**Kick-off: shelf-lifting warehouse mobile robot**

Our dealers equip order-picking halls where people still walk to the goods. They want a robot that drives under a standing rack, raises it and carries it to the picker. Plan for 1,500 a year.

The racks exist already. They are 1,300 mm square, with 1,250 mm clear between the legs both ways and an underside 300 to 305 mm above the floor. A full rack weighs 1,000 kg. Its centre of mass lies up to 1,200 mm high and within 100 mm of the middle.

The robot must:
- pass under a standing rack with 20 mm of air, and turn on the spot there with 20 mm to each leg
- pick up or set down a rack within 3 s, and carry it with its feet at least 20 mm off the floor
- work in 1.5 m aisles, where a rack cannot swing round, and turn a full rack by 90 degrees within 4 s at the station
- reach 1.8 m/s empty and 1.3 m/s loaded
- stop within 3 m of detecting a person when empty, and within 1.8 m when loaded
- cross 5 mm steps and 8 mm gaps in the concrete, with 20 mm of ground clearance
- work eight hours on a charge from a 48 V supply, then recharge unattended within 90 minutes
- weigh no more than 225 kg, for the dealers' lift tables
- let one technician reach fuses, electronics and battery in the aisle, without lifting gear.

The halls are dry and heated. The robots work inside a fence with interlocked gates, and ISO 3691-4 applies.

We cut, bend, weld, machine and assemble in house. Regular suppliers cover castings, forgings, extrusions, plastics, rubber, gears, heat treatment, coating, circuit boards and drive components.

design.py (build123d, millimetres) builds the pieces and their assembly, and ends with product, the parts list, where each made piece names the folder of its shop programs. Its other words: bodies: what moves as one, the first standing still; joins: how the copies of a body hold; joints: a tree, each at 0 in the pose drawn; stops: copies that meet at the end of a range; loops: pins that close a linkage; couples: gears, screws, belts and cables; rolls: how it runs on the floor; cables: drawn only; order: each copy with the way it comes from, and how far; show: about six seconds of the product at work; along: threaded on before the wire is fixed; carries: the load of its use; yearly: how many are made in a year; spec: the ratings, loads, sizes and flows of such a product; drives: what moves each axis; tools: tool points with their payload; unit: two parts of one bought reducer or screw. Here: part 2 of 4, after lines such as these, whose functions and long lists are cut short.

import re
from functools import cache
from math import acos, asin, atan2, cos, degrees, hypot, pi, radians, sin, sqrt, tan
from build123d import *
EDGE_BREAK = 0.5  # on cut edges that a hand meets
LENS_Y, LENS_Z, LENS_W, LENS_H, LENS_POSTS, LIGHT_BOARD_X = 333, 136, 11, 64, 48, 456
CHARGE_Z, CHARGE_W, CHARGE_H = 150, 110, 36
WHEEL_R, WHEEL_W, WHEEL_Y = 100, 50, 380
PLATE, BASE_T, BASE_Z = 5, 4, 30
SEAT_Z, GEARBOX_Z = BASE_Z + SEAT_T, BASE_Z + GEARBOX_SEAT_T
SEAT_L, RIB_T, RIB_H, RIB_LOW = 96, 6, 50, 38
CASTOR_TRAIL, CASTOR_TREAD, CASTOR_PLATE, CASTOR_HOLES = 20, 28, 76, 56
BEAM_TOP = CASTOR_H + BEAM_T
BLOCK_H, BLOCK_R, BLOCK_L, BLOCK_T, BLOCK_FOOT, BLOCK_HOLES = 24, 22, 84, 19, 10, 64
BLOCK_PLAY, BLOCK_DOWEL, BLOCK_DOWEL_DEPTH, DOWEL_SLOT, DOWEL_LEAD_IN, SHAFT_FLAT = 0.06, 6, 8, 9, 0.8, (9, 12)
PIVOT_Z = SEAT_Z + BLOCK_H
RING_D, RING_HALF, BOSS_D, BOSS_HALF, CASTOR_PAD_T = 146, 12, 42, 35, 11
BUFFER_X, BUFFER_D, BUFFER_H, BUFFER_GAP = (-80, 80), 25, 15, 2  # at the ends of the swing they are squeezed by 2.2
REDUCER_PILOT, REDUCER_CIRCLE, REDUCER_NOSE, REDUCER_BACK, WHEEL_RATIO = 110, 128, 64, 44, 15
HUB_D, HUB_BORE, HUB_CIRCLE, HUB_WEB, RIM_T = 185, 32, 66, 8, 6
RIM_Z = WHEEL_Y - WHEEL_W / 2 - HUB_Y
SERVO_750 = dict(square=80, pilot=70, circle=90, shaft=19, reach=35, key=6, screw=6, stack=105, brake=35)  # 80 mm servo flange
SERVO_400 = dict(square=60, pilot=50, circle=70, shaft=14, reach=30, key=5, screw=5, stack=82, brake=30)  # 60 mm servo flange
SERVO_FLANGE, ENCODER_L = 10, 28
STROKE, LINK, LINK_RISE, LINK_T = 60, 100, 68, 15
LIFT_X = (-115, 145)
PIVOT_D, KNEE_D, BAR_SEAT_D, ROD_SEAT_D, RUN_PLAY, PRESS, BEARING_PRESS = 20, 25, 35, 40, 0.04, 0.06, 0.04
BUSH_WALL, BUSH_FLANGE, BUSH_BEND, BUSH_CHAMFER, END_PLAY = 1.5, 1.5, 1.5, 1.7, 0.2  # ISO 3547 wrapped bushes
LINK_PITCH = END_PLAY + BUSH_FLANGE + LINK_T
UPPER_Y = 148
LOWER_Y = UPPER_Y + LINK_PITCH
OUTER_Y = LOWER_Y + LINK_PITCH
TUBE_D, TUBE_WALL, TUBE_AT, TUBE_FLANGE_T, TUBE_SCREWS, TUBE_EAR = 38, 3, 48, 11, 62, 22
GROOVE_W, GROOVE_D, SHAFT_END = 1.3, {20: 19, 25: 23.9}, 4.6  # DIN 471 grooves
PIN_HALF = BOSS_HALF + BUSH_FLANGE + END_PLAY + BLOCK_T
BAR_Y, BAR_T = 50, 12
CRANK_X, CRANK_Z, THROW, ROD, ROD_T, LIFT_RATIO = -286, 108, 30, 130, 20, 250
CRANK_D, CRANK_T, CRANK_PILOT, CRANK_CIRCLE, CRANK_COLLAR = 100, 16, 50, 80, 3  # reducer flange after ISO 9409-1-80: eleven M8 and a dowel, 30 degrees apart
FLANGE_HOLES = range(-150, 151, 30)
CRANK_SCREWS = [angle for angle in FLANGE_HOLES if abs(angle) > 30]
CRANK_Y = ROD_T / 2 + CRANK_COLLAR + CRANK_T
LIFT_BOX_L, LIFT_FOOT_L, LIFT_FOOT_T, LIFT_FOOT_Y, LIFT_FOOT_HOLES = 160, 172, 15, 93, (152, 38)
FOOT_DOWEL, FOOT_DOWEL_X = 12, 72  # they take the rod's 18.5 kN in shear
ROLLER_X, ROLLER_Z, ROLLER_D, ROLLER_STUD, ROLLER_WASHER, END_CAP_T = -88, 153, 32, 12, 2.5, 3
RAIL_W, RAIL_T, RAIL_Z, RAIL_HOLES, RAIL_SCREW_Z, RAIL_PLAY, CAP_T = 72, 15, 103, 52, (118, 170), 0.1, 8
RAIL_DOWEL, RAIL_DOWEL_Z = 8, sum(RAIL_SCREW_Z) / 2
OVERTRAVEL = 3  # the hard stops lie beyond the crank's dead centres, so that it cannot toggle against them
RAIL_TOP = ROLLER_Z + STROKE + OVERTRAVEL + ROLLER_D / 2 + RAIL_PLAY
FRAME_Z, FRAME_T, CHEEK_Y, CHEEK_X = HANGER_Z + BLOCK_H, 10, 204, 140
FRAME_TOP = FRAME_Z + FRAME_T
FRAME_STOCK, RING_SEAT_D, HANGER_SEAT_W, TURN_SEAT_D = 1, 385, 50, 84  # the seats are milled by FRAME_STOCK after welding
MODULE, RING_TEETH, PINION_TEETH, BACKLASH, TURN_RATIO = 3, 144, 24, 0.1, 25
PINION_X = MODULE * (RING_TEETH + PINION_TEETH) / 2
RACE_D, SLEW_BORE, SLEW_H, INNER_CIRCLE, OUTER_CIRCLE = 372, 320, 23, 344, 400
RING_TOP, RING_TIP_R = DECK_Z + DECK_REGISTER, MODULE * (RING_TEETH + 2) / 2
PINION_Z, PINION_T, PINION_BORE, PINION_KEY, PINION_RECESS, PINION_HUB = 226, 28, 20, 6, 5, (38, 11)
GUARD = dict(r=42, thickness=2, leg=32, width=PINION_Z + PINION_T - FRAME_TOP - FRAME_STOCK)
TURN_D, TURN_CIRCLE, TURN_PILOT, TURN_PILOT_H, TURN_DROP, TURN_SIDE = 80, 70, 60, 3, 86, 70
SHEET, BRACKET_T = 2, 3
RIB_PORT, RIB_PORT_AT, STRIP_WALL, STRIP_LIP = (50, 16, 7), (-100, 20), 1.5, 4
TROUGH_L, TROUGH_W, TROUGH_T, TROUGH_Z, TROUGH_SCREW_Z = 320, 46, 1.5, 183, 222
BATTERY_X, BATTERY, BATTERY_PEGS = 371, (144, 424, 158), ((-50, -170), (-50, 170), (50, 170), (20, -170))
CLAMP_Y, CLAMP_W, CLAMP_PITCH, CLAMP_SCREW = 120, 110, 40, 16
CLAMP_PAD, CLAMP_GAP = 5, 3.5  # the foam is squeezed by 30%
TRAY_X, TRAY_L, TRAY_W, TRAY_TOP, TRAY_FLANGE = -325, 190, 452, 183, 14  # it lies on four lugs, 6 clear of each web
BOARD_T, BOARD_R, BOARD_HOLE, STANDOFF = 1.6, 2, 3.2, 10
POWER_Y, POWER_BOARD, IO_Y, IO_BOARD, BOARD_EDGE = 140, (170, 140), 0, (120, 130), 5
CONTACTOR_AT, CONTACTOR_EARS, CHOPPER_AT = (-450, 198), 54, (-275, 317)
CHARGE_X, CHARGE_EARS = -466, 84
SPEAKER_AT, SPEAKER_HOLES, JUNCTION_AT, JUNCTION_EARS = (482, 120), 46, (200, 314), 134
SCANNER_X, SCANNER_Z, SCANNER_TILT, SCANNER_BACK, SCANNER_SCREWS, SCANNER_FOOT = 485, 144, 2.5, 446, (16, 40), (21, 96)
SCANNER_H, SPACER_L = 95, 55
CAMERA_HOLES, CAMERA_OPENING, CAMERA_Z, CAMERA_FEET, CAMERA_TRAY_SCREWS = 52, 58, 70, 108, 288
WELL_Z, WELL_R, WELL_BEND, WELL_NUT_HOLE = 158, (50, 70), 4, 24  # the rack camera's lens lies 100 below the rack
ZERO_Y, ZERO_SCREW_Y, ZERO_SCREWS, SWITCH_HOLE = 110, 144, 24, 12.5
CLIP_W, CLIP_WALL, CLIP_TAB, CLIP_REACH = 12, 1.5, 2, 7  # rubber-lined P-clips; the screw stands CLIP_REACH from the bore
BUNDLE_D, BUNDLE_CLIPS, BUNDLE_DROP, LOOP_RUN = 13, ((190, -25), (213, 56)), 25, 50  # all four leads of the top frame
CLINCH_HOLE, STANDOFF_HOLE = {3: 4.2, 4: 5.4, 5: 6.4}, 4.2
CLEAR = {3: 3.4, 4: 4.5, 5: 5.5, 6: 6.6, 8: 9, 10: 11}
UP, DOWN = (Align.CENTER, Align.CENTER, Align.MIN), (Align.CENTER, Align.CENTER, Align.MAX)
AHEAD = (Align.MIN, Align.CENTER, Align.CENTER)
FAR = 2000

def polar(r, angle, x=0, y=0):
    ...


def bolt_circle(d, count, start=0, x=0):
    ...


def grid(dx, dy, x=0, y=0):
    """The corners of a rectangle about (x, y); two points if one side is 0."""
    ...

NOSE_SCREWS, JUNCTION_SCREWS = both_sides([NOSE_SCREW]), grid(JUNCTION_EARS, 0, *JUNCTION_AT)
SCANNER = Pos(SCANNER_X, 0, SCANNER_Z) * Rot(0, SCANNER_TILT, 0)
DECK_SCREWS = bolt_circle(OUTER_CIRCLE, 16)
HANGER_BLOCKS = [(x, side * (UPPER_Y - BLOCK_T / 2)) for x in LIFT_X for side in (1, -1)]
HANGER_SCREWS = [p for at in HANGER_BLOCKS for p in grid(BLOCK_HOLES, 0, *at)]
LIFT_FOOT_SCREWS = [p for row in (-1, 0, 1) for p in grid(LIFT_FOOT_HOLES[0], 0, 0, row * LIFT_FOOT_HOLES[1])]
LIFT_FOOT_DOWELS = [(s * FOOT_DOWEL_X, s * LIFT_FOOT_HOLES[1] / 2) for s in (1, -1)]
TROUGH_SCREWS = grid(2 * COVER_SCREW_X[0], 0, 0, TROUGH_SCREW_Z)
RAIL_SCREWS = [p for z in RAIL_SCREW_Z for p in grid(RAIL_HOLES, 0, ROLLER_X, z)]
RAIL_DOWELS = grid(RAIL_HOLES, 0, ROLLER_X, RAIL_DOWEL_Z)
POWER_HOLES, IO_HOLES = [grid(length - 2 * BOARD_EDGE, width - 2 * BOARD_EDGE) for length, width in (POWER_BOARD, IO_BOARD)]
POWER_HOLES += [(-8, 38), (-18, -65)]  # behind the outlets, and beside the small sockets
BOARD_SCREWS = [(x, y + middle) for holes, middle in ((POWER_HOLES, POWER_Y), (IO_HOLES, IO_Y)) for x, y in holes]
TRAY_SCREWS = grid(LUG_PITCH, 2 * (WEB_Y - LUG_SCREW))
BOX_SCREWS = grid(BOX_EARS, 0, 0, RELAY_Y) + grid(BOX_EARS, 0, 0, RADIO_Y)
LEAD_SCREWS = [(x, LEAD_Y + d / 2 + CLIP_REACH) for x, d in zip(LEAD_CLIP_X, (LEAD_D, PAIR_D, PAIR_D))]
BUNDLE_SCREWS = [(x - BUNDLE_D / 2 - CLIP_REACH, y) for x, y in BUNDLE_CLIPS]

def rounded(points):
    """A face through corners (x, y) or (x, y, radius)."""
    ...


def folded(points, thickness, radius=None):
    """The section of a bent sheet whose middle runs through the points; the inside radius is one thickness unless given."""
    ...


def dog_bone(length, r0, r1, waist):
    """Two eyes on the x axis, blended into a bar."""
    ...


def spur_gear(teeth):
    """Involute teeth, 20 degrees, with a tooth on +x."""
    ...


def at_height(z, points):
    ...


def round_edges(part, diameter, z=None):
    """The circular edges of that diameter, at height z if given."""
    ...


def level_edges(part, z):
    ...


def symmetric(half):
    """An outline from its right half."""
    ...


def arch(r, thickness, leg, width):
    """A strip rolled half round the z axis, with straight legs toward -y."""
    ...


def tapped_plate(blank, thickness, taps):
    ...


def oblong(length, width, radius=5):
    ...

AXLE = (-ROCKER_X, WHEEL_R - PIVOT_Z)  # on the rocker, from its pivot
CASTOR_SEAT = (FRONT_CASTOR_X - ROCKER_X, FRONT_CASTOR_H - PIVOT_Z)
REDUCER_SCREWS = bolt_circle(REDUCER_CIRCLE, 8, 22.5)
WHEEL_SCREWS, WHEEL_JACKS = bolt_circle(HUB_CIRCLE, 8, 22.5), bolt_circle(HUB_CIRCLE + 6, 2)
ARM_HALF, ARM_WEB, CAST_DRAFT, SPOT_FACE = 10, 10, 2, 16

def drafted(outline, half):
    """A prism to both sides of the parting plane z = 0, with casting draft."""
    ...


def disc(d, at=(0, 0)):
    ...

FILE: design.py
def rocker_casting(stock):
    """Ring for the reducer, pivot boss and castor pad on an arm that arches over the outriggers: solid towards the overhung wheel, which twists it, and of I-section towards the castor.
    Stock lies on the faces that are machined."""
    x, y = CASTOR_SEAT
    half, low, arched = CASTOR_PLATE / 2, BASE_Z + BUFFER_H + BUFFER_GAP - PIVOT_Z, BASE_Z + RIB_LOW + 7 - PIVOT_Z
    with BuildPart() as pocket:
        with BuildSketch(Plane.XY.offset(ARM_WEB / 2)):
            add(rounded([(30, 27, 6), (102, 27, 6), (134, 80, 6), (30, 62, 6)]))
        extrude(amount=ARM_HALF, taper=-20)
        fillet(level_edges(pocket, ARM_WEB / 2), 3)
    with BuildPart() as casting:
        arch = [(14, low + 3), (38, arched, 10), (61, arched, 10), (64, low, 3)]
        add(drafted(rounded([(AXLE[0] + 40, low), *[(-u, *rest) for u, *rest in arch[::-1]], *arch, (92, low, 3),
                             (x - 48, y + 2, 4), (x + 20, y + 2), (x + 20, y + 10), (x - 38, y + 32, 40), (0, 70, 200), (AXLE[0] + 40, 93)]), ARM_HALF))
        add([pocket.part, pocket.part.mirror(Plane.XY)], mode=Mode.SUBTRACT)
        add(drafted(disc(RING_D, AXLE), RING_HALF + stock))
        add(drafted(disc(BOSS_D), BOSS_HALF + stock))
        add(drafted(rounded([(x - half, y - 1.5 - stock), (x + half, y - 1.5 - stock), (x + half, y + CASTOR_PAD_T + 2.5, 3), (x - half, y + CASTOR_PAD_T + 2.5, 3)]), half))
        for side in (Plane.XY, -Plane.XY):
            with Locations(Pos(*AXLE) * side.location):
                Cone(REDUCER_PILOT / 2 - 3, REDUCER_PILOT / 2 - 2, 20, align=UP, mode=Mode.SUBTRACT)
    return casting.part


def make_rocker():
    pad = Plane((*CASTOR_SEAT, 0), x_dir=(1, 0, 0), z_dir=(0, 1, 0))
    with BuildPart() as rocker:
        add(rocker_casting(0))
        with Locations(pad):
            Box(CASTOR_PLATE + 10, CASTOR_PLATE + 10, 5, align=DOWN, mode=Mode.SUBTRACT)
        with Locations(*[pad.location * Pos(u, v, CASTOR_PAD_T) for u, v in grid(CASTOR_HOLES, CASTOR_HOLES)]):
            Hole(CLEAR[8] / 2, 15)
            Cylinder(SPOT_FACE / 2, 5, align=UP, mode=Mode.SUBTRACT)
        Hole(PIVOT_D / 2 + BUSH_WALL)
        with Locations(AXLE):
            Hole(REDUCER_PILOT / 2)
            with Locations(*REDUCER_SCREWS):
                Hole(4)
        for d, size in ((REDUCER_PILOT, 0.5), (PIVOT_D + 2 * BUSH_WALL, BUSH_CHAMFER)):
            chamfer([e for e in round_edges(rocker, d) if abs(e.arc_center.Z) > 1], size)
    return rocker.part


def hub_section(stock):
    """Half section of the wheel hub: a web inside a drafted rim; z = 0 bears on the reducer."""
    r, top = HUB_D / 2, RIM_Z + WHEEL_W + stock
    outside = [(r + stock, RIM_Z - stock), (r + stock + 1, HUB_WEB / 2), (r + stock, top)] if stock else [(r, RIM_Z), (r, top)]
    inner = r - RIM_T - stock
    return rounded([(0, -stock), (inner - 2, -stock, 3), (inner, RIM_Z - stock), *outside, (inner, top), (inner - 2, HUB_WEB + stock, 3), (0, HUB_WEB + stock)])


def make_wheel_hub():
    with BuildPart() as hub:
        with BuildSketch(Plane.XZ):
            add(hub_section(0))
        revolve()
        Hole(HUB_BORE / 2)
        chamfer(round_edges(hub, HUB_BORE, 0), 0.5)
        with Locations(*WHEEL_SCREWS):
            Hole(CLEAR[8] / 2)
        with Locations(*WHEEL_JACKS):
            Hole(3)
    return hub.part


def make_tyre():
    with BuildPart() as tyre:
        with BuildSketch(Plane.XZ):
            add(rounded([(HUB_D / 2, -WHEEL_W / 2), (WHEEL_R, 1 - WHEEL_W / 2, 4), (WHEEL_R, WHEEL_W / 2 - 1, 4), (HUB_D / 2, WHEEL_W / 2)]))
        revolve()
    return tyre.part


def block_side(stock=0):
    foot, end = BLOCK_FOOT - BLOCK_H, (BLOCK_L - BLOCK_PLAY) / 2 + stock
    with BuildSketch() as side:
        add(symmetric([(end, -BLOCK_H - stock), (end, foot), (BLOCK_R, foot, 3), (BLOCK_R, 0)]))
        Circle(BLOCK_R)
    return side.sketch


def shaft_block(screw_hole, set_screw_way):
    """Holds a 20 mm shaft (axis z) by a set screw; its foot lies toward -y."""
    with BuildPart() as block:
        extrude(block_side(), BLOCK_T / 2, both=True)
        Hole(PIVOT_D / 2)
        with BuildSketch(Plane.XZ):
            with Locations(*grid(BLOCK_HOLES, 0)):
                Circle(screw_hole / 2)
        extrude(amount=BLOCK_H, mode=Mode.SUBTRACT)
        with BuildSketch(Plane((0, 0, 0), z_dir=set_screw_way)):
            Circle(3)
        extrude(amount=BLOCK_H, mode=Mode.SUBTRACT)
    return block.part


def make_pivot_block():
    return shaft_block(CLEAR[8], (0, 1, 0))


def make_hanger_block():
    with BuildPart() as block:
        add(shaft_block(8, (1, 0, 0)))
        with BuildSketch(Plane.XZ.offset(BLOCK_H)):
            Circle(BLOCK_DOWEL / 2)
        extrude(amount=-BLOCK_DOWEL_DEPTH - 0.6, mode=Mode.SUBTRACT)
    return block.part


def shaft_end(d, groove, beyond=SHAFT_END):
    """(r, z) from a retaining ring's groove to the chamfered end."""
    r, root, end = (d - RUN_PLAY) / 2, GROOVE_D[d] / 2, groove + beyond
    return [(r, groove), (root, groove), (root, groove + GROOVE_W), (r, groove + GROOVE_W), (r, end - 1), (r - 1, end), (0, end)]


def turned_shaft(half):
    with BuildPart() as shaft:
        with BuildSketch(Plane.XZ):
            add(rounded([(r, -z, *radius) for r, z, *radius in half[::-1]] + half))
        revolve()
    return shaft.part


def make_rocker_pin():
    return turned_shaft(shaft_end(PIVOT_D, PIN_HALF + END_PLAY))


# ================================================================ Lift
def make_lower_shaft():
    return turned_shaft(shaft_end(PIVOT_D, LOWER_Y - GROOVE_W, GROOVE_W + LINK_PITCH + BLOCK_T + 1.6))


def make_upper_shaft():
    """A circlip inboard of each block is its shoulder. Two flats for the set screws keep the blocks' feet in one plane."""
    with BuildPart() as shaft:
        add(turned_shaft(shaft_end(PIVOT_D, UPPER_Y - BLOCK_T - GROOVE_W)[:4] + shaft_end(PIVOT_D, LOWER_Y + END_PLAY)))
        with Locations(*[(SHAFT_FLAT[0], 0, y) for _, y in HANGER_BLOCKS[:2]]):
            Box(2, PIVOT_D, SHAFT_FLAT[1], align=AHEAD, mode=Mode.SUBTRACT)
    return shaft.part


KNEE_BODY_D, BAR_SEAT_END = 33, BAR_Y + BAR_T + 1


def make_knee_shaft():
    middle, seat = (ROD_SEAT_D - RUN_PLAY) / 2, (BAR_SEAT_D + PRESS) / 2
    return turned_shaft([(middle, BAR_Y - 0.5), (middle - 0.5, BAR_Y), (seat, BAR_Y), (seat, BAR_SEAT_END), (KNEE_BODY_D / 2, BAR_SEAT_END + 4),
                         (KNEE_BODY_D / 2, UPPER_Y), ((KNEE_D - RUN_PLAY) / 2, UPPER_Y), *shaft_end(KNEE_D, OUTER_Y + END_PLAY)])


LINK_BAR = dict(length=LINK, eyes=(20, 23), waist=32, bores=(PIVOT_D + 2 * BUSH_WALL, KNEE_D + 2 * BUSH_WALL), thickness=LINK_T, lead_in=BUSH_CHAMFER)
TUBE_LINK_BAR = dict(LINK_BAR, ears=grid(0, TUBE_SCREWS, TUBE_AT))
MIDDLE_BAR = dict(length=LIFT_X[1] - LIFT_X[0], eyes=(28, 28), waist=28, bores=(BAR_SEAT_D, BAR_SEAT_D), thickness=BAR_T)
ROD_BEARING_D = 42  # GE25, ISO 12240-1
ROD_BAR = dict(length=ROD, eyes=(32, 33), waist=34, bores=(ROD_BEARING_D - BEARING_PRESS, ROD_SEAT_D + 4), thickness=ROD_T)


def bar_side(length, eyes, waist, ears):
    with BuildSketch() as side:
        add(dog_bone(length, *eyes, waist))
        if ears:
            with Locations((TUBE_AT, 0)):
                add(tube_flange_outline())
    return side.sketch


def eye_bar(length, eyes, waist, bores, thickness, lead_in=0.5, ears=()):
    with BuildPart() as bar:
        extrude(bar_side(length, eyes, waist, ears), thickness)
        for x, d in zip((0, length), bores):
            with Locations((x, 0, thickness)):
                CounterSinkHole(d / 2, d / 2 + lead_in, counter_sink_angle=90)
        if ears:
            with Locations(*ears):
                Hole(CLEAR[10] / 2)
    return bar.part


def tube_flange_outline():
    """An oval: the tube's land, and an ear for each screw."""
    land, ear = TUBE_D / 2 + 5, TUBE_EAR / 2
    angle = degrees(asin((land - ear) / (TUBE_SCREWS / 2)))
    with BuildSketch() as oval:
        Circle(land)
        with Locations(*grid(0, TUBE_SCREWS)):
            Circle(ear)
        add(symmetric([polar(ear, -angle, 0, -TUBE_SCREWS / 2), polar(land, -angle), polar(land, angle), polar(ear, angle, 0, TUBE_SCREWS / 2)]))
    return oval.sketch


def tube_flange_blank():
    with BuildSketch() as blank:
        add(tube_flange_outline())
        Circle(TUBE_D / 2 - TUBE_WALL - 2, mode=Mode.SUBTRACT)
    return blank.sketch


def make_tube_flange():
    return tapped_plate(tube_flange_blank(), TUBE_FLANGE_T, {10: grid(0, TUBE_SCREWS)})


def torque_tube(link_y):
    with BuildPart() as pipe:
        Cylinder(TUBE_D / 2, 2 * (link_y - LINK_T - TUBE_FLANGE_T))
        Hole(TUBE_D / 2 - TUBE_WALL)
    return pipe.part


def make_lower_tube():
    return torque_tube(OUTER_Y)


def make_upper_tube():
    return torque_tube(LOWER_Y)


def make_tube_link():
    return eye_bar(**TUBE_LINK_BAR)


def make_link():
    return eye_bar(**LINK_BAR)


def make_middle_bar():
    return eye_bar(**MIDDLE_BAR)


def make_connecting_rod():
    return eye_bar(**ROD_BAR)


CRANK_PIN_TOP, COLLAR_D, SPIGOT_H, CRANK_DOWEL, CRANK_BORE = CRANK_T + CRANK_COLLAR + ROD_T, 29, 4, (-CRANK_CIRCLE / 2, 0), (14, 9)
CRANK_TAP, CRANK_DRILL, FLANGE_DOWEL_DEPTH = 16, 20, 10
CRANK_SLOT, CRANK_SLOT_DEPTH = (10, 8), 11.5  # the spigot centres the crank; the flange's dowel only clocks it, with 1 of room inward and outward


def crank_slot():
    with BuildSketch() as slot:
        with Locations(CRANK_DOWEL):
            SlotOverall(*CRANK_SLOT)
    return slot.sketch


def make_crank():
    with BuildPart() as crank:
        Cylinder(CRANK_D / 2, CRANK_T, align=UP)
        Cylinder((CRANK_PILOT - RUN_PLAY) / 2, SPIGOT_H, align=DOWN)
        with Locations((THROW, 0, CRANK_T)):
            Cylinder(COLLAR_D / 2, CRANK_COLLAR, align=UP)
            Cylinder((KNEE_D - RUN_PLAY) / 2, CRANK_COLLAR + ROD_T - END_PLAY, align=UP)
        chamfer(crank.edges().group_by(Axis.Z)[0] + crank.edges().group_by(Axis.Z)[-1], 0.5)
        with Locations(*[(*polar(CRANK_CIRCLE / 2, a), CRANK_T) for a in CRANK_SCREWS]):
            CounterBoreHole(CLEAR[8] / 2, CRANK_BORE[0] / 2, CRANK_BORE[1])
        extrude(crank_slot(), CRANK_SLOT_DEPTH, mode=Mode.SUBTRACT)
        chamfer(crank.edges(Select.LAST).group_by(Axis.Z)[0], EDGE_BREAK)
        with Locations((THROW, 0, CRANK_PIN_TOP)):
            Hole(4, CRANK_TAP)
            Hole(3.4, CRANK_DRILL)
    return crank.part


def end_cap(d, screw):
    with BuildPart() as cap:
        Cylinder(d / 2, END_CAP_T, align=UP)
        Hole(CLEAR[screw] / 2)
    return cap.part


def make_crank_cap():
    return end_cap(COLLAR_D, 8)


RAIL_CAP_TAP, RAIL_CAP_DRILL = 10, 14
RAIL_TAPS, RAIL_PINS = [[(x - ROLLER_X, z - ROLLER_Z) for x, z in points] for points in (RAIL_SCREWS, RAIL_DOWELS)]


def rail_side(stock=0):
    """A fork about the roller's lowest place."""
    with BuildSketch() as side:
        add(symmetric([(RAIL_W / 2, RAIL_Z - ROLLER_Z, 6), (RAIL_W / 2, RAIL_TOP - ROLLER_Z)]))
        with Locations((0, STROKE - OVERTRAVEL)):
            SlotCenterToCenter(2 * STROKE, ROLLER_D + 2 * (RAIL_PLAY - stock), rotation=90, mode=Mode.SUBTRACT)
    return side.sketch


def make_guide_rail():
    with BuildPart() as rail:
        add(tapped_plate(rail_side(), RAIL_T, {8: RAIL_TAPS}))
        with Locations(*RAIL_PINS):
            Hole(RAIL_DOWEL / 2)
        mouth = [e for e in rail.edges().filter_by(Axis.Z).group_by(Axis.Y)[-1] if abs(e.center().X) < ROLLER_D]
        chamfer(mouth, 1)
        with Locations(*[Plane((x, RAIL_TOP - ROLLER_Z, RAIL_T / 2), z_dir=(0, 1, 0)) for x, _ in grid(RAIL_HOLES, 0)]):
            Hole(3, RAIL_CAP_TAP)
            Hole(2.5, RAIL_CAP_DRILL)
    return rail.part


def make_rail_cap():
    with BuildPart() as cap:
        with BuildSketch():
            RectangleRounded(RAIL_W, RAIL_T - 0.4, 3)
            with Locations(*grid(RAIL_HOLES, 0)):
                Circle(CLEAR[6] / 2, mode=Mode.SUBTRACT)
        extrude(amount=CAP_T)
    return cap.part


SLEW_SCREWS, SLEW_DOWELS, DOWEL_SEAT = bolt_circle(INNER_CIRCLE, 8, 22.5), bolt_circle(INNER_CIRCLE, 2), 8
TURN_SCREWS = bolt_circle(TURN_CIRCLE, 4, 45, PINION_X)
ZERO_TAPS = grid(ZERO_SCREWS, 0, 0, -ZERO_SCREW_Y)
FRAME_TAPS = {8: SLEW_SCREWS, 5: ZERO_TAPS + LEAD_SCREWS[2:] + BUNDLE_SCREWS, 4: grid(CAMERA_TRAY_SCREWS, 0)}
FRAME_DOWELS, FRAME_SLOTS = {8: SLEW_DOWELS, BLOCK_DOWEL: HANGER_BLOCKS[:1]}, HANGER_BLOCKS[1:]  # one hanger's dowel has a hole; the others have 1.5 of play along their shafts
SINK = {6: 13.5, 8: 18}  # ISO 10642 heads
HANGER_COUNTERBORE = (16, 5)
FRAME_FIXTURE = grid(220, 380) + grid(0, 70, 204)  # holes that hold it on the mill


def frame_blank():
    edge = CHEEK_Y + FRAME_T
    half = [(PINION_X + 47, 50, 45), (212, 50, 12), (192, 90, 30), (192, UPPER_Y + 4, 10), (CHEEK_X + 2, edge, 5), (-CHEEK_X - 2, edge, 5), (-192, 70, 40)]
    with BuildSketch() as blank:
        add(rounded(half + [(x, -y, r) for x, y, r in half[::-1]]))
        Circle(132, mode=Mode.SUBTRACT)
        with Locations((PINION_X, 0)):
            Circle(PINION_HUB[0] / 2 + 3, mode=Mode.SUBTRACT)
        with Locations(*FRAME_FIXTURE):
            Circle(CLEAR[8] / 2, mode=Mode.SUBTRACT)
    return blank.sketch


def make_top_frame():
    with BuildPart() as frame:
        with BuildSketch(Plane.XY.offset(-FRAME_STOCK)):
            add(frame_blank())
        extrude(amount=FRAME_T + 2 * FRAME_STOCK)
        with Locations((0, 0, FRAME_T)):
            Cylinder(RING_SEAT_D / 2, FRAME_STOCK, align=UP, mode=Mode.SUBTRACT)
        with Locations(*HANGER_BLOCKS[:2]):
            Box(FAR, HANGER_SEAT_W, FRAME_STOCK, align=DOWN, mode=Mode.SUBTRACT)
        with Locations((PINION_X, 0)):
            Cylinder(TURN_SEAT_D / 2, FRAME_STOCK, align=DOWN, mode=Mode.SUBTRACT)
            Cylinder(TURN_PILOT / 2, TURN_PILOT_H + 0.5, align=UP, mode=Mode.SUBTRACT)
        for d, points in [*FRAME_TAPS.items(), *FRAME_DOWELS.items()]:
            with Locations(*points):
                Hole(d / 2)
        with BuildSketch():
            with Locations(*FRAME_SLOTS):
                SlotOverall(DOWEL_SLOT, BLOCK_DOWEL, rotation=90)
        extrude(amount=FRAME_T + FRAME_STOCK, mode=Mode.SUBTRACT)
        chamfer([e for e in level_edges(frame, 0) if any(e.distance_to((*at, 0)) < BLOCK_DOWEL for at in HANGER_BLOCKS)], DOWEL_LEAD_IN)
        with Locations(*at_height(FRAME_T + FRAME_STOCK, HANGER_SCREWS)):
            CounterBoreHole(CLEAR[8] / 2, HANGER_COUNTERBORE[0] / 2, HANGER_COUNTERBORE[1] + FRAME_STOCK)
        with Locations(*at_height(FRAME_T + FRAME_STOCK, TURN_SCREWS)):
            CounterSinkHole(CLEAR[6] / 2, SINK[6] / 2, counter_sink_angle=90)
    return frame.part


def cheek_side():
    """In (x, z): a stiffening bar with the lug for a guide roller."""
    top, low = FRAME_Z - FRAME_STOCK, FRAME_Z - 24
    return rounded([(-CHEEK_X, top), (-CHEEK_X, low, 5), (ROLLER_X - 18, ROLLER_Z - 18, 16), (ROLLER_X + 18, ROLLER_Z - 18, 16), (ROLLER_X + 60, low, 30), (CHEEK_X, low, 8), (CHEEK_X, top)])


def make_cheek():
    with BuildPart() as cheek:
        extrude(cheek_side(), FRAME_T)
        with Locations((ROLLER_X, ROLLER_Z)):
            Hole(ROLLER_STUD / 2)
    return cheek.part


# ================================================================ Turntable
PINION_COUNTERBORE = (30, PINION_RECESS + 1.5)
KEYWAY_TO = PINION_BORE / 2 + 2.8  # DIN 6885


def make_pinion():
    with BuildPart() as pinion:
        Cylinder(PINION_HUB[0] / 2, PINION_HUB[1], align=UP)
        with BuildSketch(Plane.XY.offset(PINION_HUB[1])):
            add(spur_gear(PINION_TEETH))
        extrude(amount=PINION_T - PINION_HUB[1])
        with Locations((0, 0, PINION_T)):
            CounterBoreHole(PINION_BORE / 2, PINION_COUNTERBORE[0] / 2, PINION_COUNTERBORE[1])
        with Locations((0, 0, PINION_T / 2)):
            Box(KEYWAY_TO, PINION_KEY, PINION_T, align=AHEAD, mode=Mode.SUBTRACT)
    return pinion.part


def make_pinion_guard():
    return arch(**GUARD)


def make_pinion_cap():
    return end_cap(28, 6)


def raceway(z, gap):
    """(r, z) of the line between the slewing rings, with the ball track's middle at z."""
    r = RACE_D / 2 + gap
    return [(r, 0), (r, z - 5), (r + 5, z), (r, z + 5), (r, SLEW_H)]


SLEW_STEP = RING_TOP - FRAME_TOP - SLEW_H


def make_slewing_inner_ring():
    with BuildPart() as ring:
        with BuildSketch(Plane.XZ):
            add(rounded([(SLEW_BORE / 2, 0), *raceway((SLEW_H + SLEW_STEP) / 2, -0.03), (SLEW_BORE / 2, SLEW_H)]))
        revolve()
        with Locations(*at_height(SLEW_H, SLEW_SCREWS)):
            CounterBoreHole(CLEAR[8] / 2, 7, 8.5)
        with Locations(*SLEW_DOWELS):
            Cylinder(4.02, 20.5 - DOWEL_SEAT, align=UP, mode=Mode.SUBTRACT)
    return ring.part


def make_slewing_gear_ring():
    with BuildPart() as ring:
        extrude(spur_gear(RING_TEETH), SLEW_H)
        with BuildSketch(Plane.XZ):
            add(rounded([(0, 0), *raceway((SLEW_H - SLEW_STEP) / 2, 0.03), (0, SLEW_H)]))
        revolve(mode=Mode.SUBTRACT)
        with Locations(*DECK_SCREWS):
            Hole(4)
    return ring.part


# ================================================================ Sheet-metal carriers
TRAY_FOLD = [(s * (TRAY_L - SHEET) / 2, z) for s, z in ((-1, -TRAY_FLANGE), (-1, -SHEET / 2), (1, -SHEET / 2), (1, -TRAY_FLANGE))]
TRAY_SLOT = (12, 4)
TRAY_SLOTS = [(x, y) for x in (-80, 80) for y in (-180, -120, -60, 0, 55)]  # for cable ties
CAMERA_FOLD = [(-64, BRACKET_T / 2), (-40, BRACKET_T / 2), (-40, CAMERA_Z - BASE_Z - BRACKET_T / 2), (40, CAMERA_Z - BASE_Z - BRACKET_T / 2), (40, BRACKET_T / 2), (64, BRACKET_T / 2)]
SCANNER_SHELF = [(x, SCANNER_Z - BASE_Z - BRACKET_T / 2 / cos(radians(SCANNER_TILT)) - (x + SCANNER_BACK - SCANNER_X) * tan(radians(SCANNER_TILT))) for x in (BRACKET_T / 2, 72)]
SCANNER_FOLD = [(32, BRACKET_T / 2), (BRACKET_T / 2, BRACKET_T / 2), *SCANNER_SHELF]
CLAMP_FOLD = [(27, BRACKET_T / 2), (BRACKET_T / 2 + 0.5, BRACKET_T / 2), (BRACKET_T / 2 + 0.5, BATTERY[2] + CLAMP_GAP + BRACKET_T / 2), (-24, BATTERY[2] + CLAMP_GAP + BRACKET_T / 2)]
TROUGH_FOLD = [(TROUGH_T / 2, TROUGH_SCREW_Z + 7), (TROUGH_T / 2, TROUGH_Z), (TROUGH_W, TROUGH_Z), (TROUGH_W, TROUGH_SCREW_Z - 12)]
TROUGH_TIES = [p for x in (-140, 0, 140) for p in grid(0, 24, x, TROUGH_W / 2)]
CAMERA_BRACKET_W, SCANNER_BRACKET_W, ZERO_PLATE_T, DRIVER_HOLE, TIE_HOLE = 70, 116, 3, 11, 6
CAMERA_SCREWS = grid(CAMERA_HOLES, CAMERA_HOLES)
SCANNER_TAPS = grid(0, SCANNER_SCREWS[1], SCANNER_SCREWS[0])
SHELF_HOLES = {CLEAR[4]: SCANNER_TAPS, CLEAR[5]: NOSE_SCREWS, DRIVER_HOLE: grid(0, SCANNER_FOOT[1], SCANNER_BACK + SCANNER_FOOT[0] - SCANNER_X)}  # a driver reaches the foot
TRAY_HOLES = {STANDOFF_HOLE: BOARD_SCREWS, CLINCH_HOLE[4]: BOX_SCREWS, CLEAR[6]: TRAY_SCREWS}


def make_electronics_tray():
    with BuildPart() as tray:
        with BuildSketch(Plane.XZ):
            add(folded(TRAY_FOLD, SHEET))
        extrude(amount=TRAY_W / 2, both=True)
        with BuildSketch():
            for d, points in TRAY_HOLES.items():
                with Locations(*points):
                    Circle(d / 2)
            with Locations(*TRAY_SLOTS):
                SlotOverall(*TRAY_SLOT, rotation=90)
        extrude(amount=-SHEET, mode=Mode.SUBTRACT)
    return tray.part


def make_camera_bracket():
    with BuildPart() as bracket:
        with BuildSketch(Plane.XZ):
            add(folded(CAMERA_FOLD, BRACKET_T))
        extrude(amount=CAMERA_BRACKET_W / 2, both=True)
        Hole(CAMERA_OPENING / 2)
        with Locations(*CAMERA_SCREWS):
            Hole(1.5)
        with Locations(*grid(CAMERA_FEET, 0)):
            Hole(CLEAR[5] / 2)
    return bracket.part


WELL_FOLD = [(CAMERA_OPENING / 2, SHEET / 2), (WELL_R[0], SHEET / 2), (WELL_R[1], FRAME_TOP - WELL_Z + SHEET / 2), (CAMERA_TRAY_SCREWS / 2 + 10, FRAME_TOP - WELL_Z + SHEET / 2)]
WELL_HOLES = {CLINCH_HOLE[3]: CAMERA_SCREWS, CLEAR[4]: FRAME_TAPS[4], CLEAR[5]: ZERO_TAPS, CLINCH_HOLE[5]: LEAD_SCREWS[:2], WELL_NUT_HOLE: [(0, -ZERO_Y)]}


def make_camera_tray():
    """A spun well: it sinks the rack camera between the middle bars, and shuts the linkage off from the deck's opening."""
    with BuildPart() as tray:
        with BuildSketch(Plane.XZ):
            add(folded(WELL_FOLD, SHEET, WELL_BEND))
        revolve()
        for d, points in WELL_HOLES.items():
            with Locations(*points):
                Hole(d / 2)
    return tray.part


def make_scanner_bracket():
    with BuildPart() as bracket:
        with BuildSketch(Plane.XZ):
            add(folded(SCANNER_FOLD, BRACKET_T))
        extrude(amount=SCANNER_BRACKET_W / 2, both=True)
        with Locations(*grid(0, SCANNER_FOOT[1], SCANNER_FOOT[0])):
            Hole(CLEAR[5] / 2, 5)
        for d, points in SHELF_HOLES.items():
            with Locations(*[Pos(-SCANNER_BACK, 0, -BASE_Z) * SCANNER * Pos(*at) for at in points]):
                Hole(d / 2, 5)
    return bracket.part

def make_battery_clamp():
    with BuildPart() as clamp:
        with BuildSketch(Plane.XZ):
            add(folded(CLAMP_FOLD, BRACKET_T))
        extrude(amount=CLAMP_W / 2, both=True)
        with Locations(*[(CLAMP_SCREW, k * CLAMP_PITCH) for k in (-1, 0, 1)]):
            Hole(CLEAR[5] / 2, 5)
    return clamp.part


def make_cable_trough():
    """Carries the harness over a wheel motor and its rocker; y = 0 lies on the web."""
    with BuildPart() as trough:
        with BuildSketch(Plane.YZ):
            add(folded(TROUGH_FOLD, TROUGH_T))
        extrude(amount=TROUGH_L / 2, both=True)
        with BuildSketch(Plane.XZ):
            with Locations(*TROUGH_SCREWS):
                Circle(CLEAR[4] / 2)
        extrude(amount=-TROUGH_T, mode=Mode.SUBTRACT)
        with Locations(*at_height(TROUGH_Z, TROUGH_TIES)):
            Hole(TIE_HOLE / 2, 5)
    return trough.part


def make_zero_switch_plate():
    reach = ZERO_SCREW_Y - ZERO_Y
    with BuildPart() as plate:
        with BuildSketch():
            add(symmetric([(14, -14, 6), (22, reach + 10, 5)]))
            Circle(SWITCH_HOLE / 2, mode=Mode.SUBTRACT)
            with Locations(*grid(ZERO_SCREWS, 0, 0, reach)):
                Circle(CLEAR[5] / 2, mode=Mode.SUBTRACT)
        extrude(amount=ZERO_PLATE_T)
    return plate.part


# ================================================================ Circuit boards
def bare_board(size, holes, d):
    with BuildPart() as board:
        extrude(oblong(*size, BOARD_R), BOARD_T)
        with Locations(*holes):
            Hole(d / 2)
    return board.part


LIGHT_BOARD, LIGHT_BOARD_HOLE = (60, 13), 2.4
# The power board's heavy plugs lie flat and look out over its left edge; ring lugs leave the pairs of M5 terminals over its rear edge
POWER_OUTLETS, OUTLET_Y, OUTLET_MOUTH, OUTLET_Z = dict(battery=58, left=28, right=4, chopper=-20, lift=-43, turn=-63), 52, 70, 6
POWER_TERMINALS = dict(contactor=(-64, -5), charge=(-75, -43))
POWER_SOCKETS = dict(wake=(-38, -62), converter=(-2, -62), precharge=(64, -63))
TERMINAL_PITCH, TERMINAL_H, TERMINAL_HOLE, XT90_PITCH, XT60_PITCH = 18, 8, 1.5, 11, 7.2
OUTLET_PITCH = dict(battery=TERMINAL_PITCH, left=XT90_PITCH, right=XT90_PITCH, chopper=XT90_PITCH, lift=XT60_PITCH, turn=XT60_PITCH)
TERMINAL_PINS = [(2.54 * (u - 1.5), 2.54 * (v - 1.5)) for u in range(4) for v in range(4)]
PRESSED_POLES = grid(TERMINAL_PITCH, 0, POWER_OUTLETS["battery"], OUTLET_Y) + [pole for at in POWER_TERMINALS.values() for pole in grid(0, TERMINAL_PITCH, *at)]
IO_SOCKETS = {name: (x, 16 * (k - 3)) for x, row in ((-46, ("dock", "controller", "right_lamp", "charge_coil", "drive_coil", "left_lamp", "supply")),
                                                    (46, ("relay", "high_switch", "zero_switch", "battery", "speaker", "panel", "bus"))) for k, name in enumerate(row)} | {"precharge": (-14, -54)}


def make_power_board():
    with BuildPart() as board:
        add(bare_board(POWER_BOARD, POWER_HOLES, BOARD_HOLE))
        with Locations(*PRESSED_POLES):
            with Locations(*TERMINAL_PINS):
                Hole(TERMINAL_HOLE / 2)
    return board.part


def make_io_board():
    return bare_board(IO_BOARD, IO_HOLES, BOARD_HOLE)


def make_light_board():
    return bare_board(LIGHT_BOARD, grid(LENS_POSTS, 0), LIGHT_BOARD_HOLE)


# ================================================================ Bought drives
def motor_square(size, flutes=0):
    """A servo's square section with rounded corners; flutes leave room for its screws."""
    with BuildSketch() as square:
        RectangleRounded(size["square"], size["square"], size["square"] / 8)
        with Locations(*bolt_circle(size["circle"] + 3 * bool(flutes), 4, 45)):
            if flutes:
                Circle(flutes, mode=Mode.SUBTRACT)
    return square.sketch


def servo_stator(size):
    """Flange at z = 0, with the wound stack behind it."""
    with BuildPart() as stator:
        extrude(motor_square(size), -SERVO_FLANGE)
        extrude(motor_square(size, size["screw"] + 2), -size["stack"])
        Cylinder(size["pilot"] / 2 - 0.02, 3, align=UP)
        with Locations(*bolt_circle(size["circle"], 4, 45)):
            Hole(CLEAR[size["screw"]] / 2, SERVO_FLANGE)
        Hole(size["shaft"] / 2 + 0.03)
        with Locations((0, 0, -22)):
            Cylinder(size["square"] / 4 + 0.5, size["stack"] - 36, align=DOWN, mode=Mode.SUBTRACT)
    return stator.part


def servo_rotor(size):
    """Keyed shaft with the magnets and the brake's disc."""
    with BuildPart() as rotor:
        with Locations((0, 0, size["reach"])):
            Cylinder(size["shaft"] / 2, size["reach"] + size["stack"] + size["brake"] + 10, align=DOWN)
        chamfer(round_edges(rotor, size["shaft"], size["reach"]), 0.5)
        with Locations((0, 0, -22.2)):
            Cylinder(size["square"] / 4, size["stack"] - 36.4, align=DOWN)
        with Locations((0, 0, -size["stack"] - 8)):
            Cylinder(size["square"] / 3, 4, align=DOWN)
        with Locations((0, 0, size["reach"] - 13)):
            Box(size["shaft"] / 2 + 2, size["key"], 20, align=AHEAD)
    return rotor.part


def servo_brake(size):
    with BuildPart() as brake:
        with BuildSketch(Plane.XY.offset(-size["stack"])):
            add(motor_square(size, size["screw"] + 2))
        extrude(amount=-size["brake"])
        with Locations((0, 0, -size["stack"] - 7.7)):
            Hole(size["shaft"] / 2 + 1)
            Cylinder(size["square"] / 3 + 1, 4.6, align=DOWN, mode=Mode.SUBTRACT)
    return brake.part


def servo_sockets(size):
    """Mouths of the power and encoder sockets; they look toward -x."""
    return [(-size["square"] / 2 + 2, y, -size["stack"] - size["brake"] - ENCODER_L / 2) for y in (10, -10)]


def servo_encoder(size):
    with BuildPart() as encoder:
        with Locations((0, 0, -size["stack"] - size["brake"])):
            Cylinder(size["square"] * 3 / 8, ENCODER_L, align=DOWN)
            chamfer(encoder.edges().group_by(Axis.Z)[0], 2)
            Hole(size["shaft"] / 2 + 1, 12)
        with Locations(*servo_sockets(size)):
            Box(14, 15, 18, align=AHEAD)
    return encoder.part


ANGLE_PLUG = (20, 36)  # its cable leaves so far out from the socket's mouth, and so far along the motor


def make_angle_plug():
    """It stands on a servo's socket toward -x, and turns the cable toward the flange."""
    out, along = ANGLE_PLUG
    with BuildPart() as body:
        Box(out + 8, 15, 18, align=(Align.MAX, Align.CENTER, Align.CENTER))
        fillet(body.edges().filter_by(Axis.Y).group_by(Axis.X)[0].sort_by(Axis.Z)[0], 8)
        with Locations((-out, 0)):
            Cone(7, 5, along, align=UP)
    return body.part


def reducer_input(size, length):
    """Clamping hub and sun gear; z = 0 is the motor's flange."""
    with BuildPart() as hub:
        with Locations((0, 0, 6)):
            Cylinder(size["shaft"] - 2, size["reach"] - 3, align=UP)
            Cylinder(size["shaft"] / 2, length - 6, align=UP)
        Hole(size["shaft"] / 2 + 0.01, size["reach"])
        Box(size["shaft"] / 2 + 2.3, size["key"] + 0.02, 2 * size["reach"], align=AHEAD, mode=Mode.SUBTRACT)
    return hub.part


def motor_socket(size, length):
    """What a reducer's case leaves free for the motor's pilot, its screws and the input hub; z = 0 is the motor's flange."""
    with BuildPart() as room:
        Cylinder(size["pilot"] / 2, 4, align=UP)
        Cylinder(size["shaft"] / 2 + 4, 6, align=UP)
        with Locations((0, 0, 5.9)):
            Cylinder(size["shaft"] - 1.97, size["reach"] - 2.8, align=UP)
        Cylinder(size["shaft"] / 2 + 1, length + 1, align=UP)
        with Locations(*bolt_circle(size["circle"], 4, 45)):
            Cylinder(size["screw"] / 2, 12, align=UP)
    return room.part


WHEEL_SUN, LIFT_SUN, TURN_SUN = REDUCER_BACK + 24, 104, TURN_SIDE - 15


def make_wheel_reducer_case():
    """z = 0 bears on the rocker; the output points to +z."""
    with BuildPart() as case:
        Cylinder(72.5, 10, align=UP)
        Cylinder(54, REDUCER_NOSE - 6, align=UP)
        Cylinder(REDUCER_PILOT / 2 - 0.05, 2 * RING_HALF, align=DOWN)
        chamfer(case.edges().group_by(Axis.Z)[0] + case.edges().group_by(Axis.Z)[-1], 1)
        extrude(motor_square(SERVO_750), -REDUCER_BACK)
        with Locations(*REDUCER_SCREWS):
            Hole(CLEAR[8] / 2)
        with Locations((0, 0, -REDUCER_BACK)):
            add(motor_socket(SERVO_750, WHEEL_SUN), mode=Mode.SUBTRACT)
        with Locations((0, 0, 10)):
            Cylinder(44, 38, align=UP, mode=Mode.SUBTRACT)
            Cylinder(41, REDUCER_NOSE, align=UP, mode=Mode.SUBTRACT)
    return case.part


def make_wheel_reducer_output():
    with BuildPart() as output:
        with Locations((0, 0, 10.05)):
            Cylinder(43.97, 37.9, align=UP)
            Cylinder(9.7, 14.5, align=UP, mode=Mode.SUBTRACT)
        with Locations((0, 0, REDUCER_NOSE)):
            Cylinder(40.9, 20, align=DOWN)
            Cylinder((HUB_BORE - RUN_PLAY) / 2, HUB_WEB + 6, align=UP)
            chamfer(output.edges().group_by(Axis.Z)[-1], 1)
            with Locations(*WHEEL_SCREWS):
                Hole(4, 14)
    return output.part


def make_lift_reducer_case():
    """z = 0 is the output flange's face; the foot lies toward -y."""
    foot = Plane((0, GEARBOX_Z - CRANK_Z, CRANK_Y - LIFT_FOOT_Y), x_dir=(1, 0, 0), z_dir=(0, 1, 0))
    with BuildPart() as case:
        with Locations((0, 0, -8)):
            Cylinder(65, 112, align=DOWN)
            Cylinder(52, 132, align=DOWN)
        chamfer(round_edges(case, 130), 2)
        with BuildSketch(Plane.XY.offset(-LIFT_BOX_L)):
            add(motor_square(SERVO_750))
        extrude(amount=24)
        with BuildSketch(foot):
            RectangleRounded(LIFT_FOOT_L, 102, 6)
            with Locations(*LIFT_FOOT_SCREWS):
                Circle(CLEAR[10] / 2, mode=Mode.SUBTRACT)
            with Locations(*LIFT_FOOT_DOWELS):
                Circle(FOOT_DOWEL / 2 + 0.01, mode=Mode.SUBTRACT)
        extrude(amount=LIFT_FOOT_T)
        with BuildSketch(foot):
            Rectangle(120, 102)
        extrude(amount=50)
        with Locations((0, 0, -LIFT_BOX_L)):
            add(motor_socket(SERVO_750, LIFT_SUN), mode=Mode.SUBTRACT)
        Hole(50.1, 20)
        with Locations((0, 0, -18)):
            Cylinder(54, 52, align=DOWN, mode=Mode.SUBTRACT)
    return case.part


def make_lift_reducer_output():
    with BuildPart() as output:
        Cylinder(CRANK_D / 2, 20, align=DOWN)
        with Locations((0, 0, -18.05)):
            Cylinder(53.97, 51.9, align=DOWN)
        with Locations((0, 0, LIFT_SUN - LIFT_BOX_L + 0.5)):
            Cylinder(9.7, 20, align=DOWN, mode=Mode.SUBTRACT)
        Hole(CRANK_PILOT / 2, 6)
        with Locations(*[polar(CRANK_CIRCLE / 2, a) for a in FLANGE_HOLES]):
            Hole(4, 16)
        with Locations(CRANK_DOWEL):
            Hole(4, FLANGE_DOWEL_DEPTH)
    return output.part


TURN_MOTOR = Plane((0, -TURN_SIDE, -TURN_DROP), x_dir=(1, 0, 0), z_dir=(0, 1, 0)).location  # its sockets look backward


def make_turn_reducer_case():
    """z = 0 bears under the top frame; the motor comes from -y."""
    with BuildPart() as case:
        Cylinder(TURN_PILOT / 2 - 0.02, TURN_PILOT_H, align=UP)
        Cylinder(TURN_D / 2, TURN_DROP, align=DOWN)
        with BuildSketch(Plane.XY.offset(-TURN_DROP)):
            add(oblong(TURN_D + 2, TURN_D + 2, 10))
        extrude(amount=TURN_D / 2, both=True)
        with BuildSketch(Plane(TURN_MOTOR)):
            add(oblong(62, 62, 7))
        extrude(amount=TURN_SIDE)
        with Locations(TURN_MOTOR):
            add(motor_socket(SERVO_400, TURN_SUN), mode=Mode.SUBTRACT)
        with Locations(*bolt_circle(TURN_CIRCLE, 4, 45)):
            Hole(3, 14)
        Hole(12.53, 12)
        with Locations((0, 0, -10)):
            Cylinder(14.5, TURN_DROP + 4, align=DOWN, mode=Mode.SUBTRACT)
    return case.part


TURN_SHOULDER = PINION_Z - FRAME_Z
TURN_TIP = TURN_SHOULDER + PINION_T - PINION_RECESS - 2


def make_turn_reducer_output():
    with BuildPart() as output:
        with Locations((0, 0, -10.05)):
            Cylinder(14.4, TURN_DROP + 3.9, align=DOWN)
        with Locations((0, 0, TURN_SHOULDER)):
            Cylinder(12.5, TURN_SHOULDER + 11, align=DOWN)
        Cylinder((PINION_BORE - RUN_PLAY) / 2, TURN_TIP, align=UP)
        chamfer(output.edges().group_by(Axis.Z)[-1], 0.5)
        with Locations((0, 0, TURN_SHOULDER + 10)):
            Box(KEYWAY_TO - 0.3, PINION_KEY - 0.05, 20, align=AHEAD)
        with Locations((0, 0, TURN_TIP)):
            Hole(3, 14)
    return output.part


# ================================================================ Bought running gear
def make_castor_plate():
    """z = 0 is the mounting face."""
    with BuildPart() as plate:
        extrude(oblong(CASTOR_PLATE, CASTOR_PLATE, 8), -11)
        Cylinder(32, 17, align=DOWN)
        with Locations(*grid(CASTOR_HOLES, CASTOR_HOLES)):
            Hole(4)
        CounterBoreHole(10.03, 16, 6)
    return plate.part


def castor_fork(radius, height):
    axle = (-CASTOR_TRAIL, radius - height)
    with BuildPart() as fork:
        with Locations((0, 0, -17.05)):
            Cylinder(32, 8, align=DOWN)
        with Locations((0, 0, -1)):
            Cylinder(10, 18, align=DOWN)
            Cylinder(15, 4.95, align=DOWN)
        with BuildSketch(Plane.XZ):
            add(rounded([(-30, -24), (axle[0] - 14, axle[1] - 14, 12), (axle[0] + 12, axle[1] - 14, 12), (28, -24)]))
            with Locations(axle):
                Circle(6.03, mode=Mode.SUBTRACT)
        extrude(amount=5, both=True)
    return fork.part


def castor_wheels(radius):
    with BuildPart() as wheels:
        with Locations(*[(0, 0, side * (5.2 + CASTOR_TREAD / 2)) for side in (1, -1)]):
            Cylinder(radius, CASTOR_TREAD)
        fillet(round_edges(wheels, 2 * radius), 4)
        Cylinder(6, 2 * CASTOR_TREAD + 13)
    return wheels.part


def make_buffer():
    with BuildPart() as buffer:
        Cylinder(BUFFER_D / 2, BUFFER_H, align=UP)
        Cylinder(3, BASE_T, align=DOWN)
    return buffer.part


def tube(outside, inside, length):
    with BuildPart() as ring:
        Cylinder(outside / 2, length, align=UP)
        Hole(inside / 2)
    return ring.part


def flanged_bush(d):
    """The flange lies on z = 0, the sleeve below."""
    with BuildPart() as bush:
        Cylinder(d / 2 + BUSH_WALL, LINK_T, align=DOWN)
        Cylinder(d / 2 + 5, BUSH_FLANGE, align=UP)
        fillet(round_edges(bush, d + 2 * BUSH_WALL, 0), BUSH_BEND)
        Hole(d / 2)
    return bush.part


def make_spherical_inner_ring():
    with BuildPart() as ring:
        Sphere(17.72)
        Box(50, 50, ROD_T, mode=Mode.INTERSECT)
        Hole(KNEE_D / 2)
    return ring.part


def make_spherical_outer_ring():
    with BuildPart() as ring:
        Cylinder(ROD_BEARING_D / 2, 16)
        Sphere(17.78, mode=Mode.SUBTRACT)
    return ring.part


def make_follower_stud():
    """z = 0 is the shoulder; the roller lies above it."""
    with BuildPart() as stud:
        Cylinder(ROLLER_STUD / 2, 24.8, align=DOWN)
        Cylinder(12.5, 1.5, align=UP)
        Cylinder(8, 15, align=UP)
        with Locations((0, 0, 13.7)):
            Cylinder(12.5, 1.5, align=UP)
    return stud.part


def make_follower_roller():
    with BuildPart() as roller:
        with BuildSketch(Plane.XZ):
            add(rounded([(8.03, 1.55), (12.7, 1.55), (12.7, 0.6), (ROLLER_D / 2, 0.6, 0.6), (ROLLER_D / 2, 14.6, 0.6), (12.7, 14.6), (12.7, 13.65), (8.03, 13.65)]))
        revolve()
    return roller.part


# ================================================================ Bought electrics
SOCKET_H = 6
DRIVER_H, CONTROLLER_H, BOX_H, CONTACTOR_H = 34, 48, 24, 50
DRIVER_SOCKETS = dict(supply=(-22, -30), motor=(22, -30), encoder=(22, 0), bus_in=(22, 35), bus_out=(-22, 35), speed=(-22, 0))
CHOPPER_SOCKETS = dict(supply=(40, -30))
CONVERTER_SOCKETS = dict(supply=(0, -35), out=(0, 35))
CONTROLLER_SOCKETS = dict(io=(-45, 40), radio=(-45, 0), scanner=(40, -45), lower=(40, 45), upper=(40, 0))
BATTERY_SOCKETS = dict(power=(-30, 170), bus=(-30, -170))
RELAY_SOCKETS = {name: (18 * k - 45, y) for y, row in ((10, ("drive_mirror", "rear", "io", "left", "fields", "scanner")),
                                                       (-10, ("charge_mirror", "rear_edge", "right", "lift", "front_edge", "front"))) for k, name in enumerate(row)}
RADIO_SOCKETS = dict(lan=(-35, 15), service=(-35, -15))
JUNCTION_SOCKETS = {name: (16 * (k - 3), y) for y, row in ((10, ("trunk", "safety", "stop", "right_eye", "right_light", "right_lamp", "reset")),
                                                           (-10, ("key", "release", "start", "mode", "left_eye", "left_light", "left_lamp"))) for k, name in enumerate(row)}
CONTACTOR_SOCKETS = dict(line=(0, 11), load=(0, -11), coil=(14, 0), mirror=(-14, 0))


def electric_box(length, width, height, foot, holes, sockets, fins=0):
    """A cased unit on a 3 mm mounting foot, with keyed sockets on its lid."""
    with BuildPart() as box:
        extrude(oblong(length, width, 4), height)
        chamfer(level_edges(box, height), 1)
        extrude(oblong(*foot, 3), 3)
        with Locations(*holes):
            Hole(CLEAR[4] / 2, 3)
        with Locations(*at_height(height, sockets.values())):
            Box(14, 11, SOCKET_H, align=UP)
        for k in range(fins):
            with Locations(*[(x, 0, 9 + 6 * k) for x, _ in grid(length, 0)]):
                Box(10, width, 3, mode=Mode.SUBTRACT)
    return box.part


def make_contactor():
    with BuildPart() as contactor:
        Cylinder(20, CONTACTOR_H, align=UP)
        extrude(oblong(CONTACTOR_EARS + 14, 18, 6), 5)
        with Locations(*grid(CONTACTOR_EARS, 0)):
            Hole(CLEAR[5] / 2)
        with Locations(*at_height(CONTACTOR_H, CONTACTOR_SOCKETS.values())):
            Cylinder(5, SOCKET_H, align=UP)
    return contactor.part


def make_battery():
    length, width, height = BATTERY
    with BuildPart() as battery:
        extrude(oblong(length, width, 8), height)
        fillet(level_edges(battery, height), 4)
        with Locations(*BATTERY_PEGS):
            Cone(7, 8, 4, align=DOWN)
        with Locations(*at_height(height, BATTERY_SOCKETS.values())):
            Box(24, 16, SOCKET_H, align=UP)
        with BuildSketch(Plane.YZ):
            add(folded([(-55, height - 1), (-55, height + 28), (55, height + 28), (55, height - 1)], 6, 8))
        extrude(amount=8, both=True)
    return battery.part


CHARGE_MOUTH, CHARGE_PITCH, PILOT_PITCH, PILOT_LAG = 60, 26, 45, 6


def make_charge_socket():
    """A funnel on an insulating foot, with two power pins, a wake pin between them and two short pilot pins that make last and break first; z = 0 stands on the castor beam."""
    z = CHARGE_Z - BEAM_TOP
    mouth = Plane((-CHARGE_MOUTH, 0, z), x_dir=(0, 1, 0), z_dir=(1, 0, 0))
    with BuildPart() as socket:
        extrude(oblong(30, CHARGE_EARS + 16), 5)
        with Locations(*grid(0, CHARGE_EARS)):
            Hole(CLEAR[5] / 2)
        Box(30, 64, z, align=UP)
        with BuildSketch(mouth):
            RectangleRounded(CHARGE_W + 10, CHARGE_H + 8, 6)
        extrude(amount=34)
        with BuildSketch(mouth):
            RectangleRounded(64, CHARGE_H, 5)
        extrude(amount=CHARGE_MOUTH + 15)
        with BuildSketch(mouth):
            Rectangle(CHARGE_W, CHARGE_H)
        with BuildSketch(mouth.offset(28)):
            Rectangle(54, 20)
        loft(mode=Mode.SUBTRACT)
        with BuildSketch(mouth.offset(14)):
            with Locations(*grid(CHARGE_PITCH, 0)):
                Circle(4)
            Circle(1.5)
        extrude(amount=15)
        with BuildSketch(mouth.offset(14 + PILOT_LAG)):
            with Locations(*grid(PILOT_PITCH, 0)):
                Circle(1.5)
        extrude(amount=15 - PILOT_LAG)
    return socket.part


def make_speaker():
    with BuildPart() as speaker:
        extrude(oblong(56, 56), 3)
        Cone(26, 15, 16, align=UP)
        Cylinder(16, 26, align=UP)
        Cone(22, 6, 9, align=UP, mode=Mode.SUBTRACT)
        with Locations(*grid(SPEAKER_HOLES, SPEAKER_HOLES)):
            Hole(CLEAR[4] / 2)
    return speaker.part


CAMERA_FLANGE, CAMERA_SOCKET = 3, (0, -26, -20)


def make_camera():
    """Looks along +z through its ring light; the flange lies below z = 0."""
    with BuildPart() as camera:
        extrude(oblong(64, 64), -CAMERA_FLANGE)
        extrude(oblong(40, 40), -32)
        with Locations(CAMERA_SOCKET):
            Box(14, 8, 12, align=(Align.CENTER, Align.MIN, Align.CENTER))
        Cylinder(27, 9, align=UP)
        Cone(12, 20, 9, align=UP, mode=Mode.SUBTRACT)
        Cylinder(9, 12, align=UP)
        with Locations(*CAMERA_SCREWS):
            Hole(CLEAR[3] / 2)
    return camera.part


SCANNER_SOCKETS = ((-2, -46, 22), (-2, 46, 14), (-2, 46, 36))  # Ethernet, safety outputs, field selection


def make_scanner():
    with BuildPart() as scanner:
        extrude(oblong(80, 80, 18), 52)
        with BuildSketch(Plane.XZ):
            add(rounded([(0, 50), (27, 50), (27, 62), (35, 84), (35, SCANNER_H, 4), (0, SCANNER_H)]))
        revolve()
        for x, y, z in SCANNER_SOCKETS:
            with Locations((x, y / 2, z)):
                Box(12, abs(y), 12)
        with Locations(*SCANNER_TAPS):
            Hole(2, 8)
    return scanner.part


def edge_strip(length, width, radius, plate=PLATE):
    """A rubber channel round the edge of a window in plate that lies on z = 0."""
    grown = lambda by: oblong(length + 2 * by, width + 2 * by, radius + by)
    with BuildPart() as strip:
        extrude(grown(0), plate)
        with BuildSketch(Plane.XY.offset(-STRIP_WALL), Plane.XY.offset(plate)):
            add(grown(STRIP_LIP))
        extrude(amount=STRIP_WALL)
        extrude(grown(-STRIP_WALL), 2 * plate, both=True, mode=Mode.SUBTRACT)
    return strip.part


def make_clamp_pad():
    with BuildPart() as pad:
        Box(16, CLAMP_W - 10, CLAMP_PAD, align=DOWN)
    return pad.part


SWITCH_L = 60


def make_proximity_switch():
    """Its sensing face is z = 0."""
    with BuildPart() as switch:
        Cylinder(6, SWITCH_L, align=DOWN)
        Cylinder(4, SWITCH_L + 4, align=DOWN)
    return switch.part


def p_clip(d):
    """Its tab lies on z = 0 with the screw on the z axis; the cables run along y."""
    x, r = d / 2 + CLIP_REACH, d / 2 + CLIP_WALL
    with BuildPart() as clip:
        with BuildSketch():
            Circle(CLIP_W / 2)
            Rectangle(x, CLIP_W, align=(Align.MIN, Align.CENTER))
            Circle(CLEAR[5] / 2, mode=Mode.SUBTRACT)
        extrude(amount=CLIP_TAB)
        with Locations(Pos(x, 0, r) * Rot(90, 0, 0)):
            Cylinder(r, CLIP_W)
            Hole(d / 2)
    return clip.part


STUD_L = 8


def make_clip_spacer():
    """z = 0 is its shoulder; the stud points down."""
    with BuildPart() as spacer:
        extrude(hexagon(10), BUNDLE_DROP)
        Cylinder(2.5, STUD_L, align=DOWN)
        with Locations((0, 0, BUNDLE_DROP)):
            Hole(2.5, STUD_L)
    return spacer.part


# ================================================================ Standard fasteners
CAP_HEAD = {3: (5.5, 2.5), 4: (7, 3), 5: (8.5, 4), 6: (10, 5), 8: (13, 6), 10: (16, 8)}  # across the head, key
BUTTON_HEAD = {4: (7.6, 2.2, 2.5), 5: (9.5, 2.75, 3), 6: (10.5, 3.3, 4), 8: (14, 4.4, 5)}


def hexagon(across_flats):
    with BuildSketch() as shape:
        RegularPolygon(across_flats / 2, 6, major_radius=False)
    return shape.sketch


def screw(d, length, head, key, depth):
    """head: (r, z) from the shank's upper end round to the top face."""
    top = head[-1][1]
    with BuildPart() as part:
        with BuildSketch(Plane.XZ):
            add(rounded([(0, -length), (0.4 * d, -length), (d / 2, d / 10 - length), *head, (0, top)]))
        revolve()
        with BuildSketch(Plane.XY.offset(top)):
            add(hexagon(key))
        extrude(amount=-depth, mode=Mode.SUBTRACT)
    return part.part


@cache
def cap_screw(d, length):
    across, key = CAP_HEAD[d]
    return screw(d, length, [(d / 2, 0), (across / 2, 0), (across / 2, 0.9 * d), (0.45 * across, d)], key, 0.55 * d)


@cache
def button_screw(d, length):
    across, high, key = BUTTON_HEAD[d]
    return screw(d, length, [(d / 2, 0), (across / 2, 0), (across / 2, 0.2 * high), (0.38 * across, 0.7 * high), (0.24 * across, high)], key, 0.6 * high)


@cache
def sunk_screw(d, length):
    return screw(d, length, [(d / 2, -0.62 * d), (1.12 * d, 0)], BUTTON_HEAD[d][2], 0.4 * d)


def set_screw(d, length):
    return screw(d, length, [(d / 2, 0)], d / 2, 0.75 * d)


def tapping_screw():
    return screw(2.2, 6.5, [(1.1, 0), (2.1, 0), (2.1, 1), (1.4, 1.8)], 1.3, 1)


def nut(d, across_flats, height):
    with BuildPart() as part:
        extrude(hexagon(across_flats), height)
        Hole(d / 2)
    return part.part


def clinch_nut(d, across, height=2):
    with BuildPart() as part:
        Cylinder(across / 2, height, align=UP)
        Cylinder(CLINCH_HOLE[d] / 2, 0.9, align=DOWN)
        Hole(d / 2)
    return part.part


def dowel(d, length):
    with BuildPart() as pin:
        Cylinder(d / 2, length, align=UP)
        chamfer(round_edges(pin, d), d / 10)
    return pin.part


def retaining_ring(d):
    """DIN 471, seated in its groove."""
    r = GROOVE_D[d] / 2
    with BuildPart() as ring:
        with BuildSketch():
            with Locations((-0.5, 0)):
                Circle(r + 2.4)
            with Locations((r + 1.5, 0)):
                RectangleRounded(5, 11, 1.5)
            Circle(r, mode=Mode.SUBTRACT)
            Rectangle(2 * d, 2, align=(Align.MIN, Align.CENTER), mode=Mode.SUBTRACT)
            with Locations(*grid(0, 6.4, r + 1.7)):
                Circle(1, mode=Mode.SUBTRACT)
        extrude(amount=1.2)
    return ring.part


# ================================================================ Places
X, Y, Z = Vector(1, 0, 0), Vector(0, 1, 0), Vector(0, 0, 1)
SIDES = (1, -1)  # left, right
ENDS = (Rot(0, 0, 0), Rot(0, 0, 180))  # front, rear
FLIP = Rot(180, 0, 0)
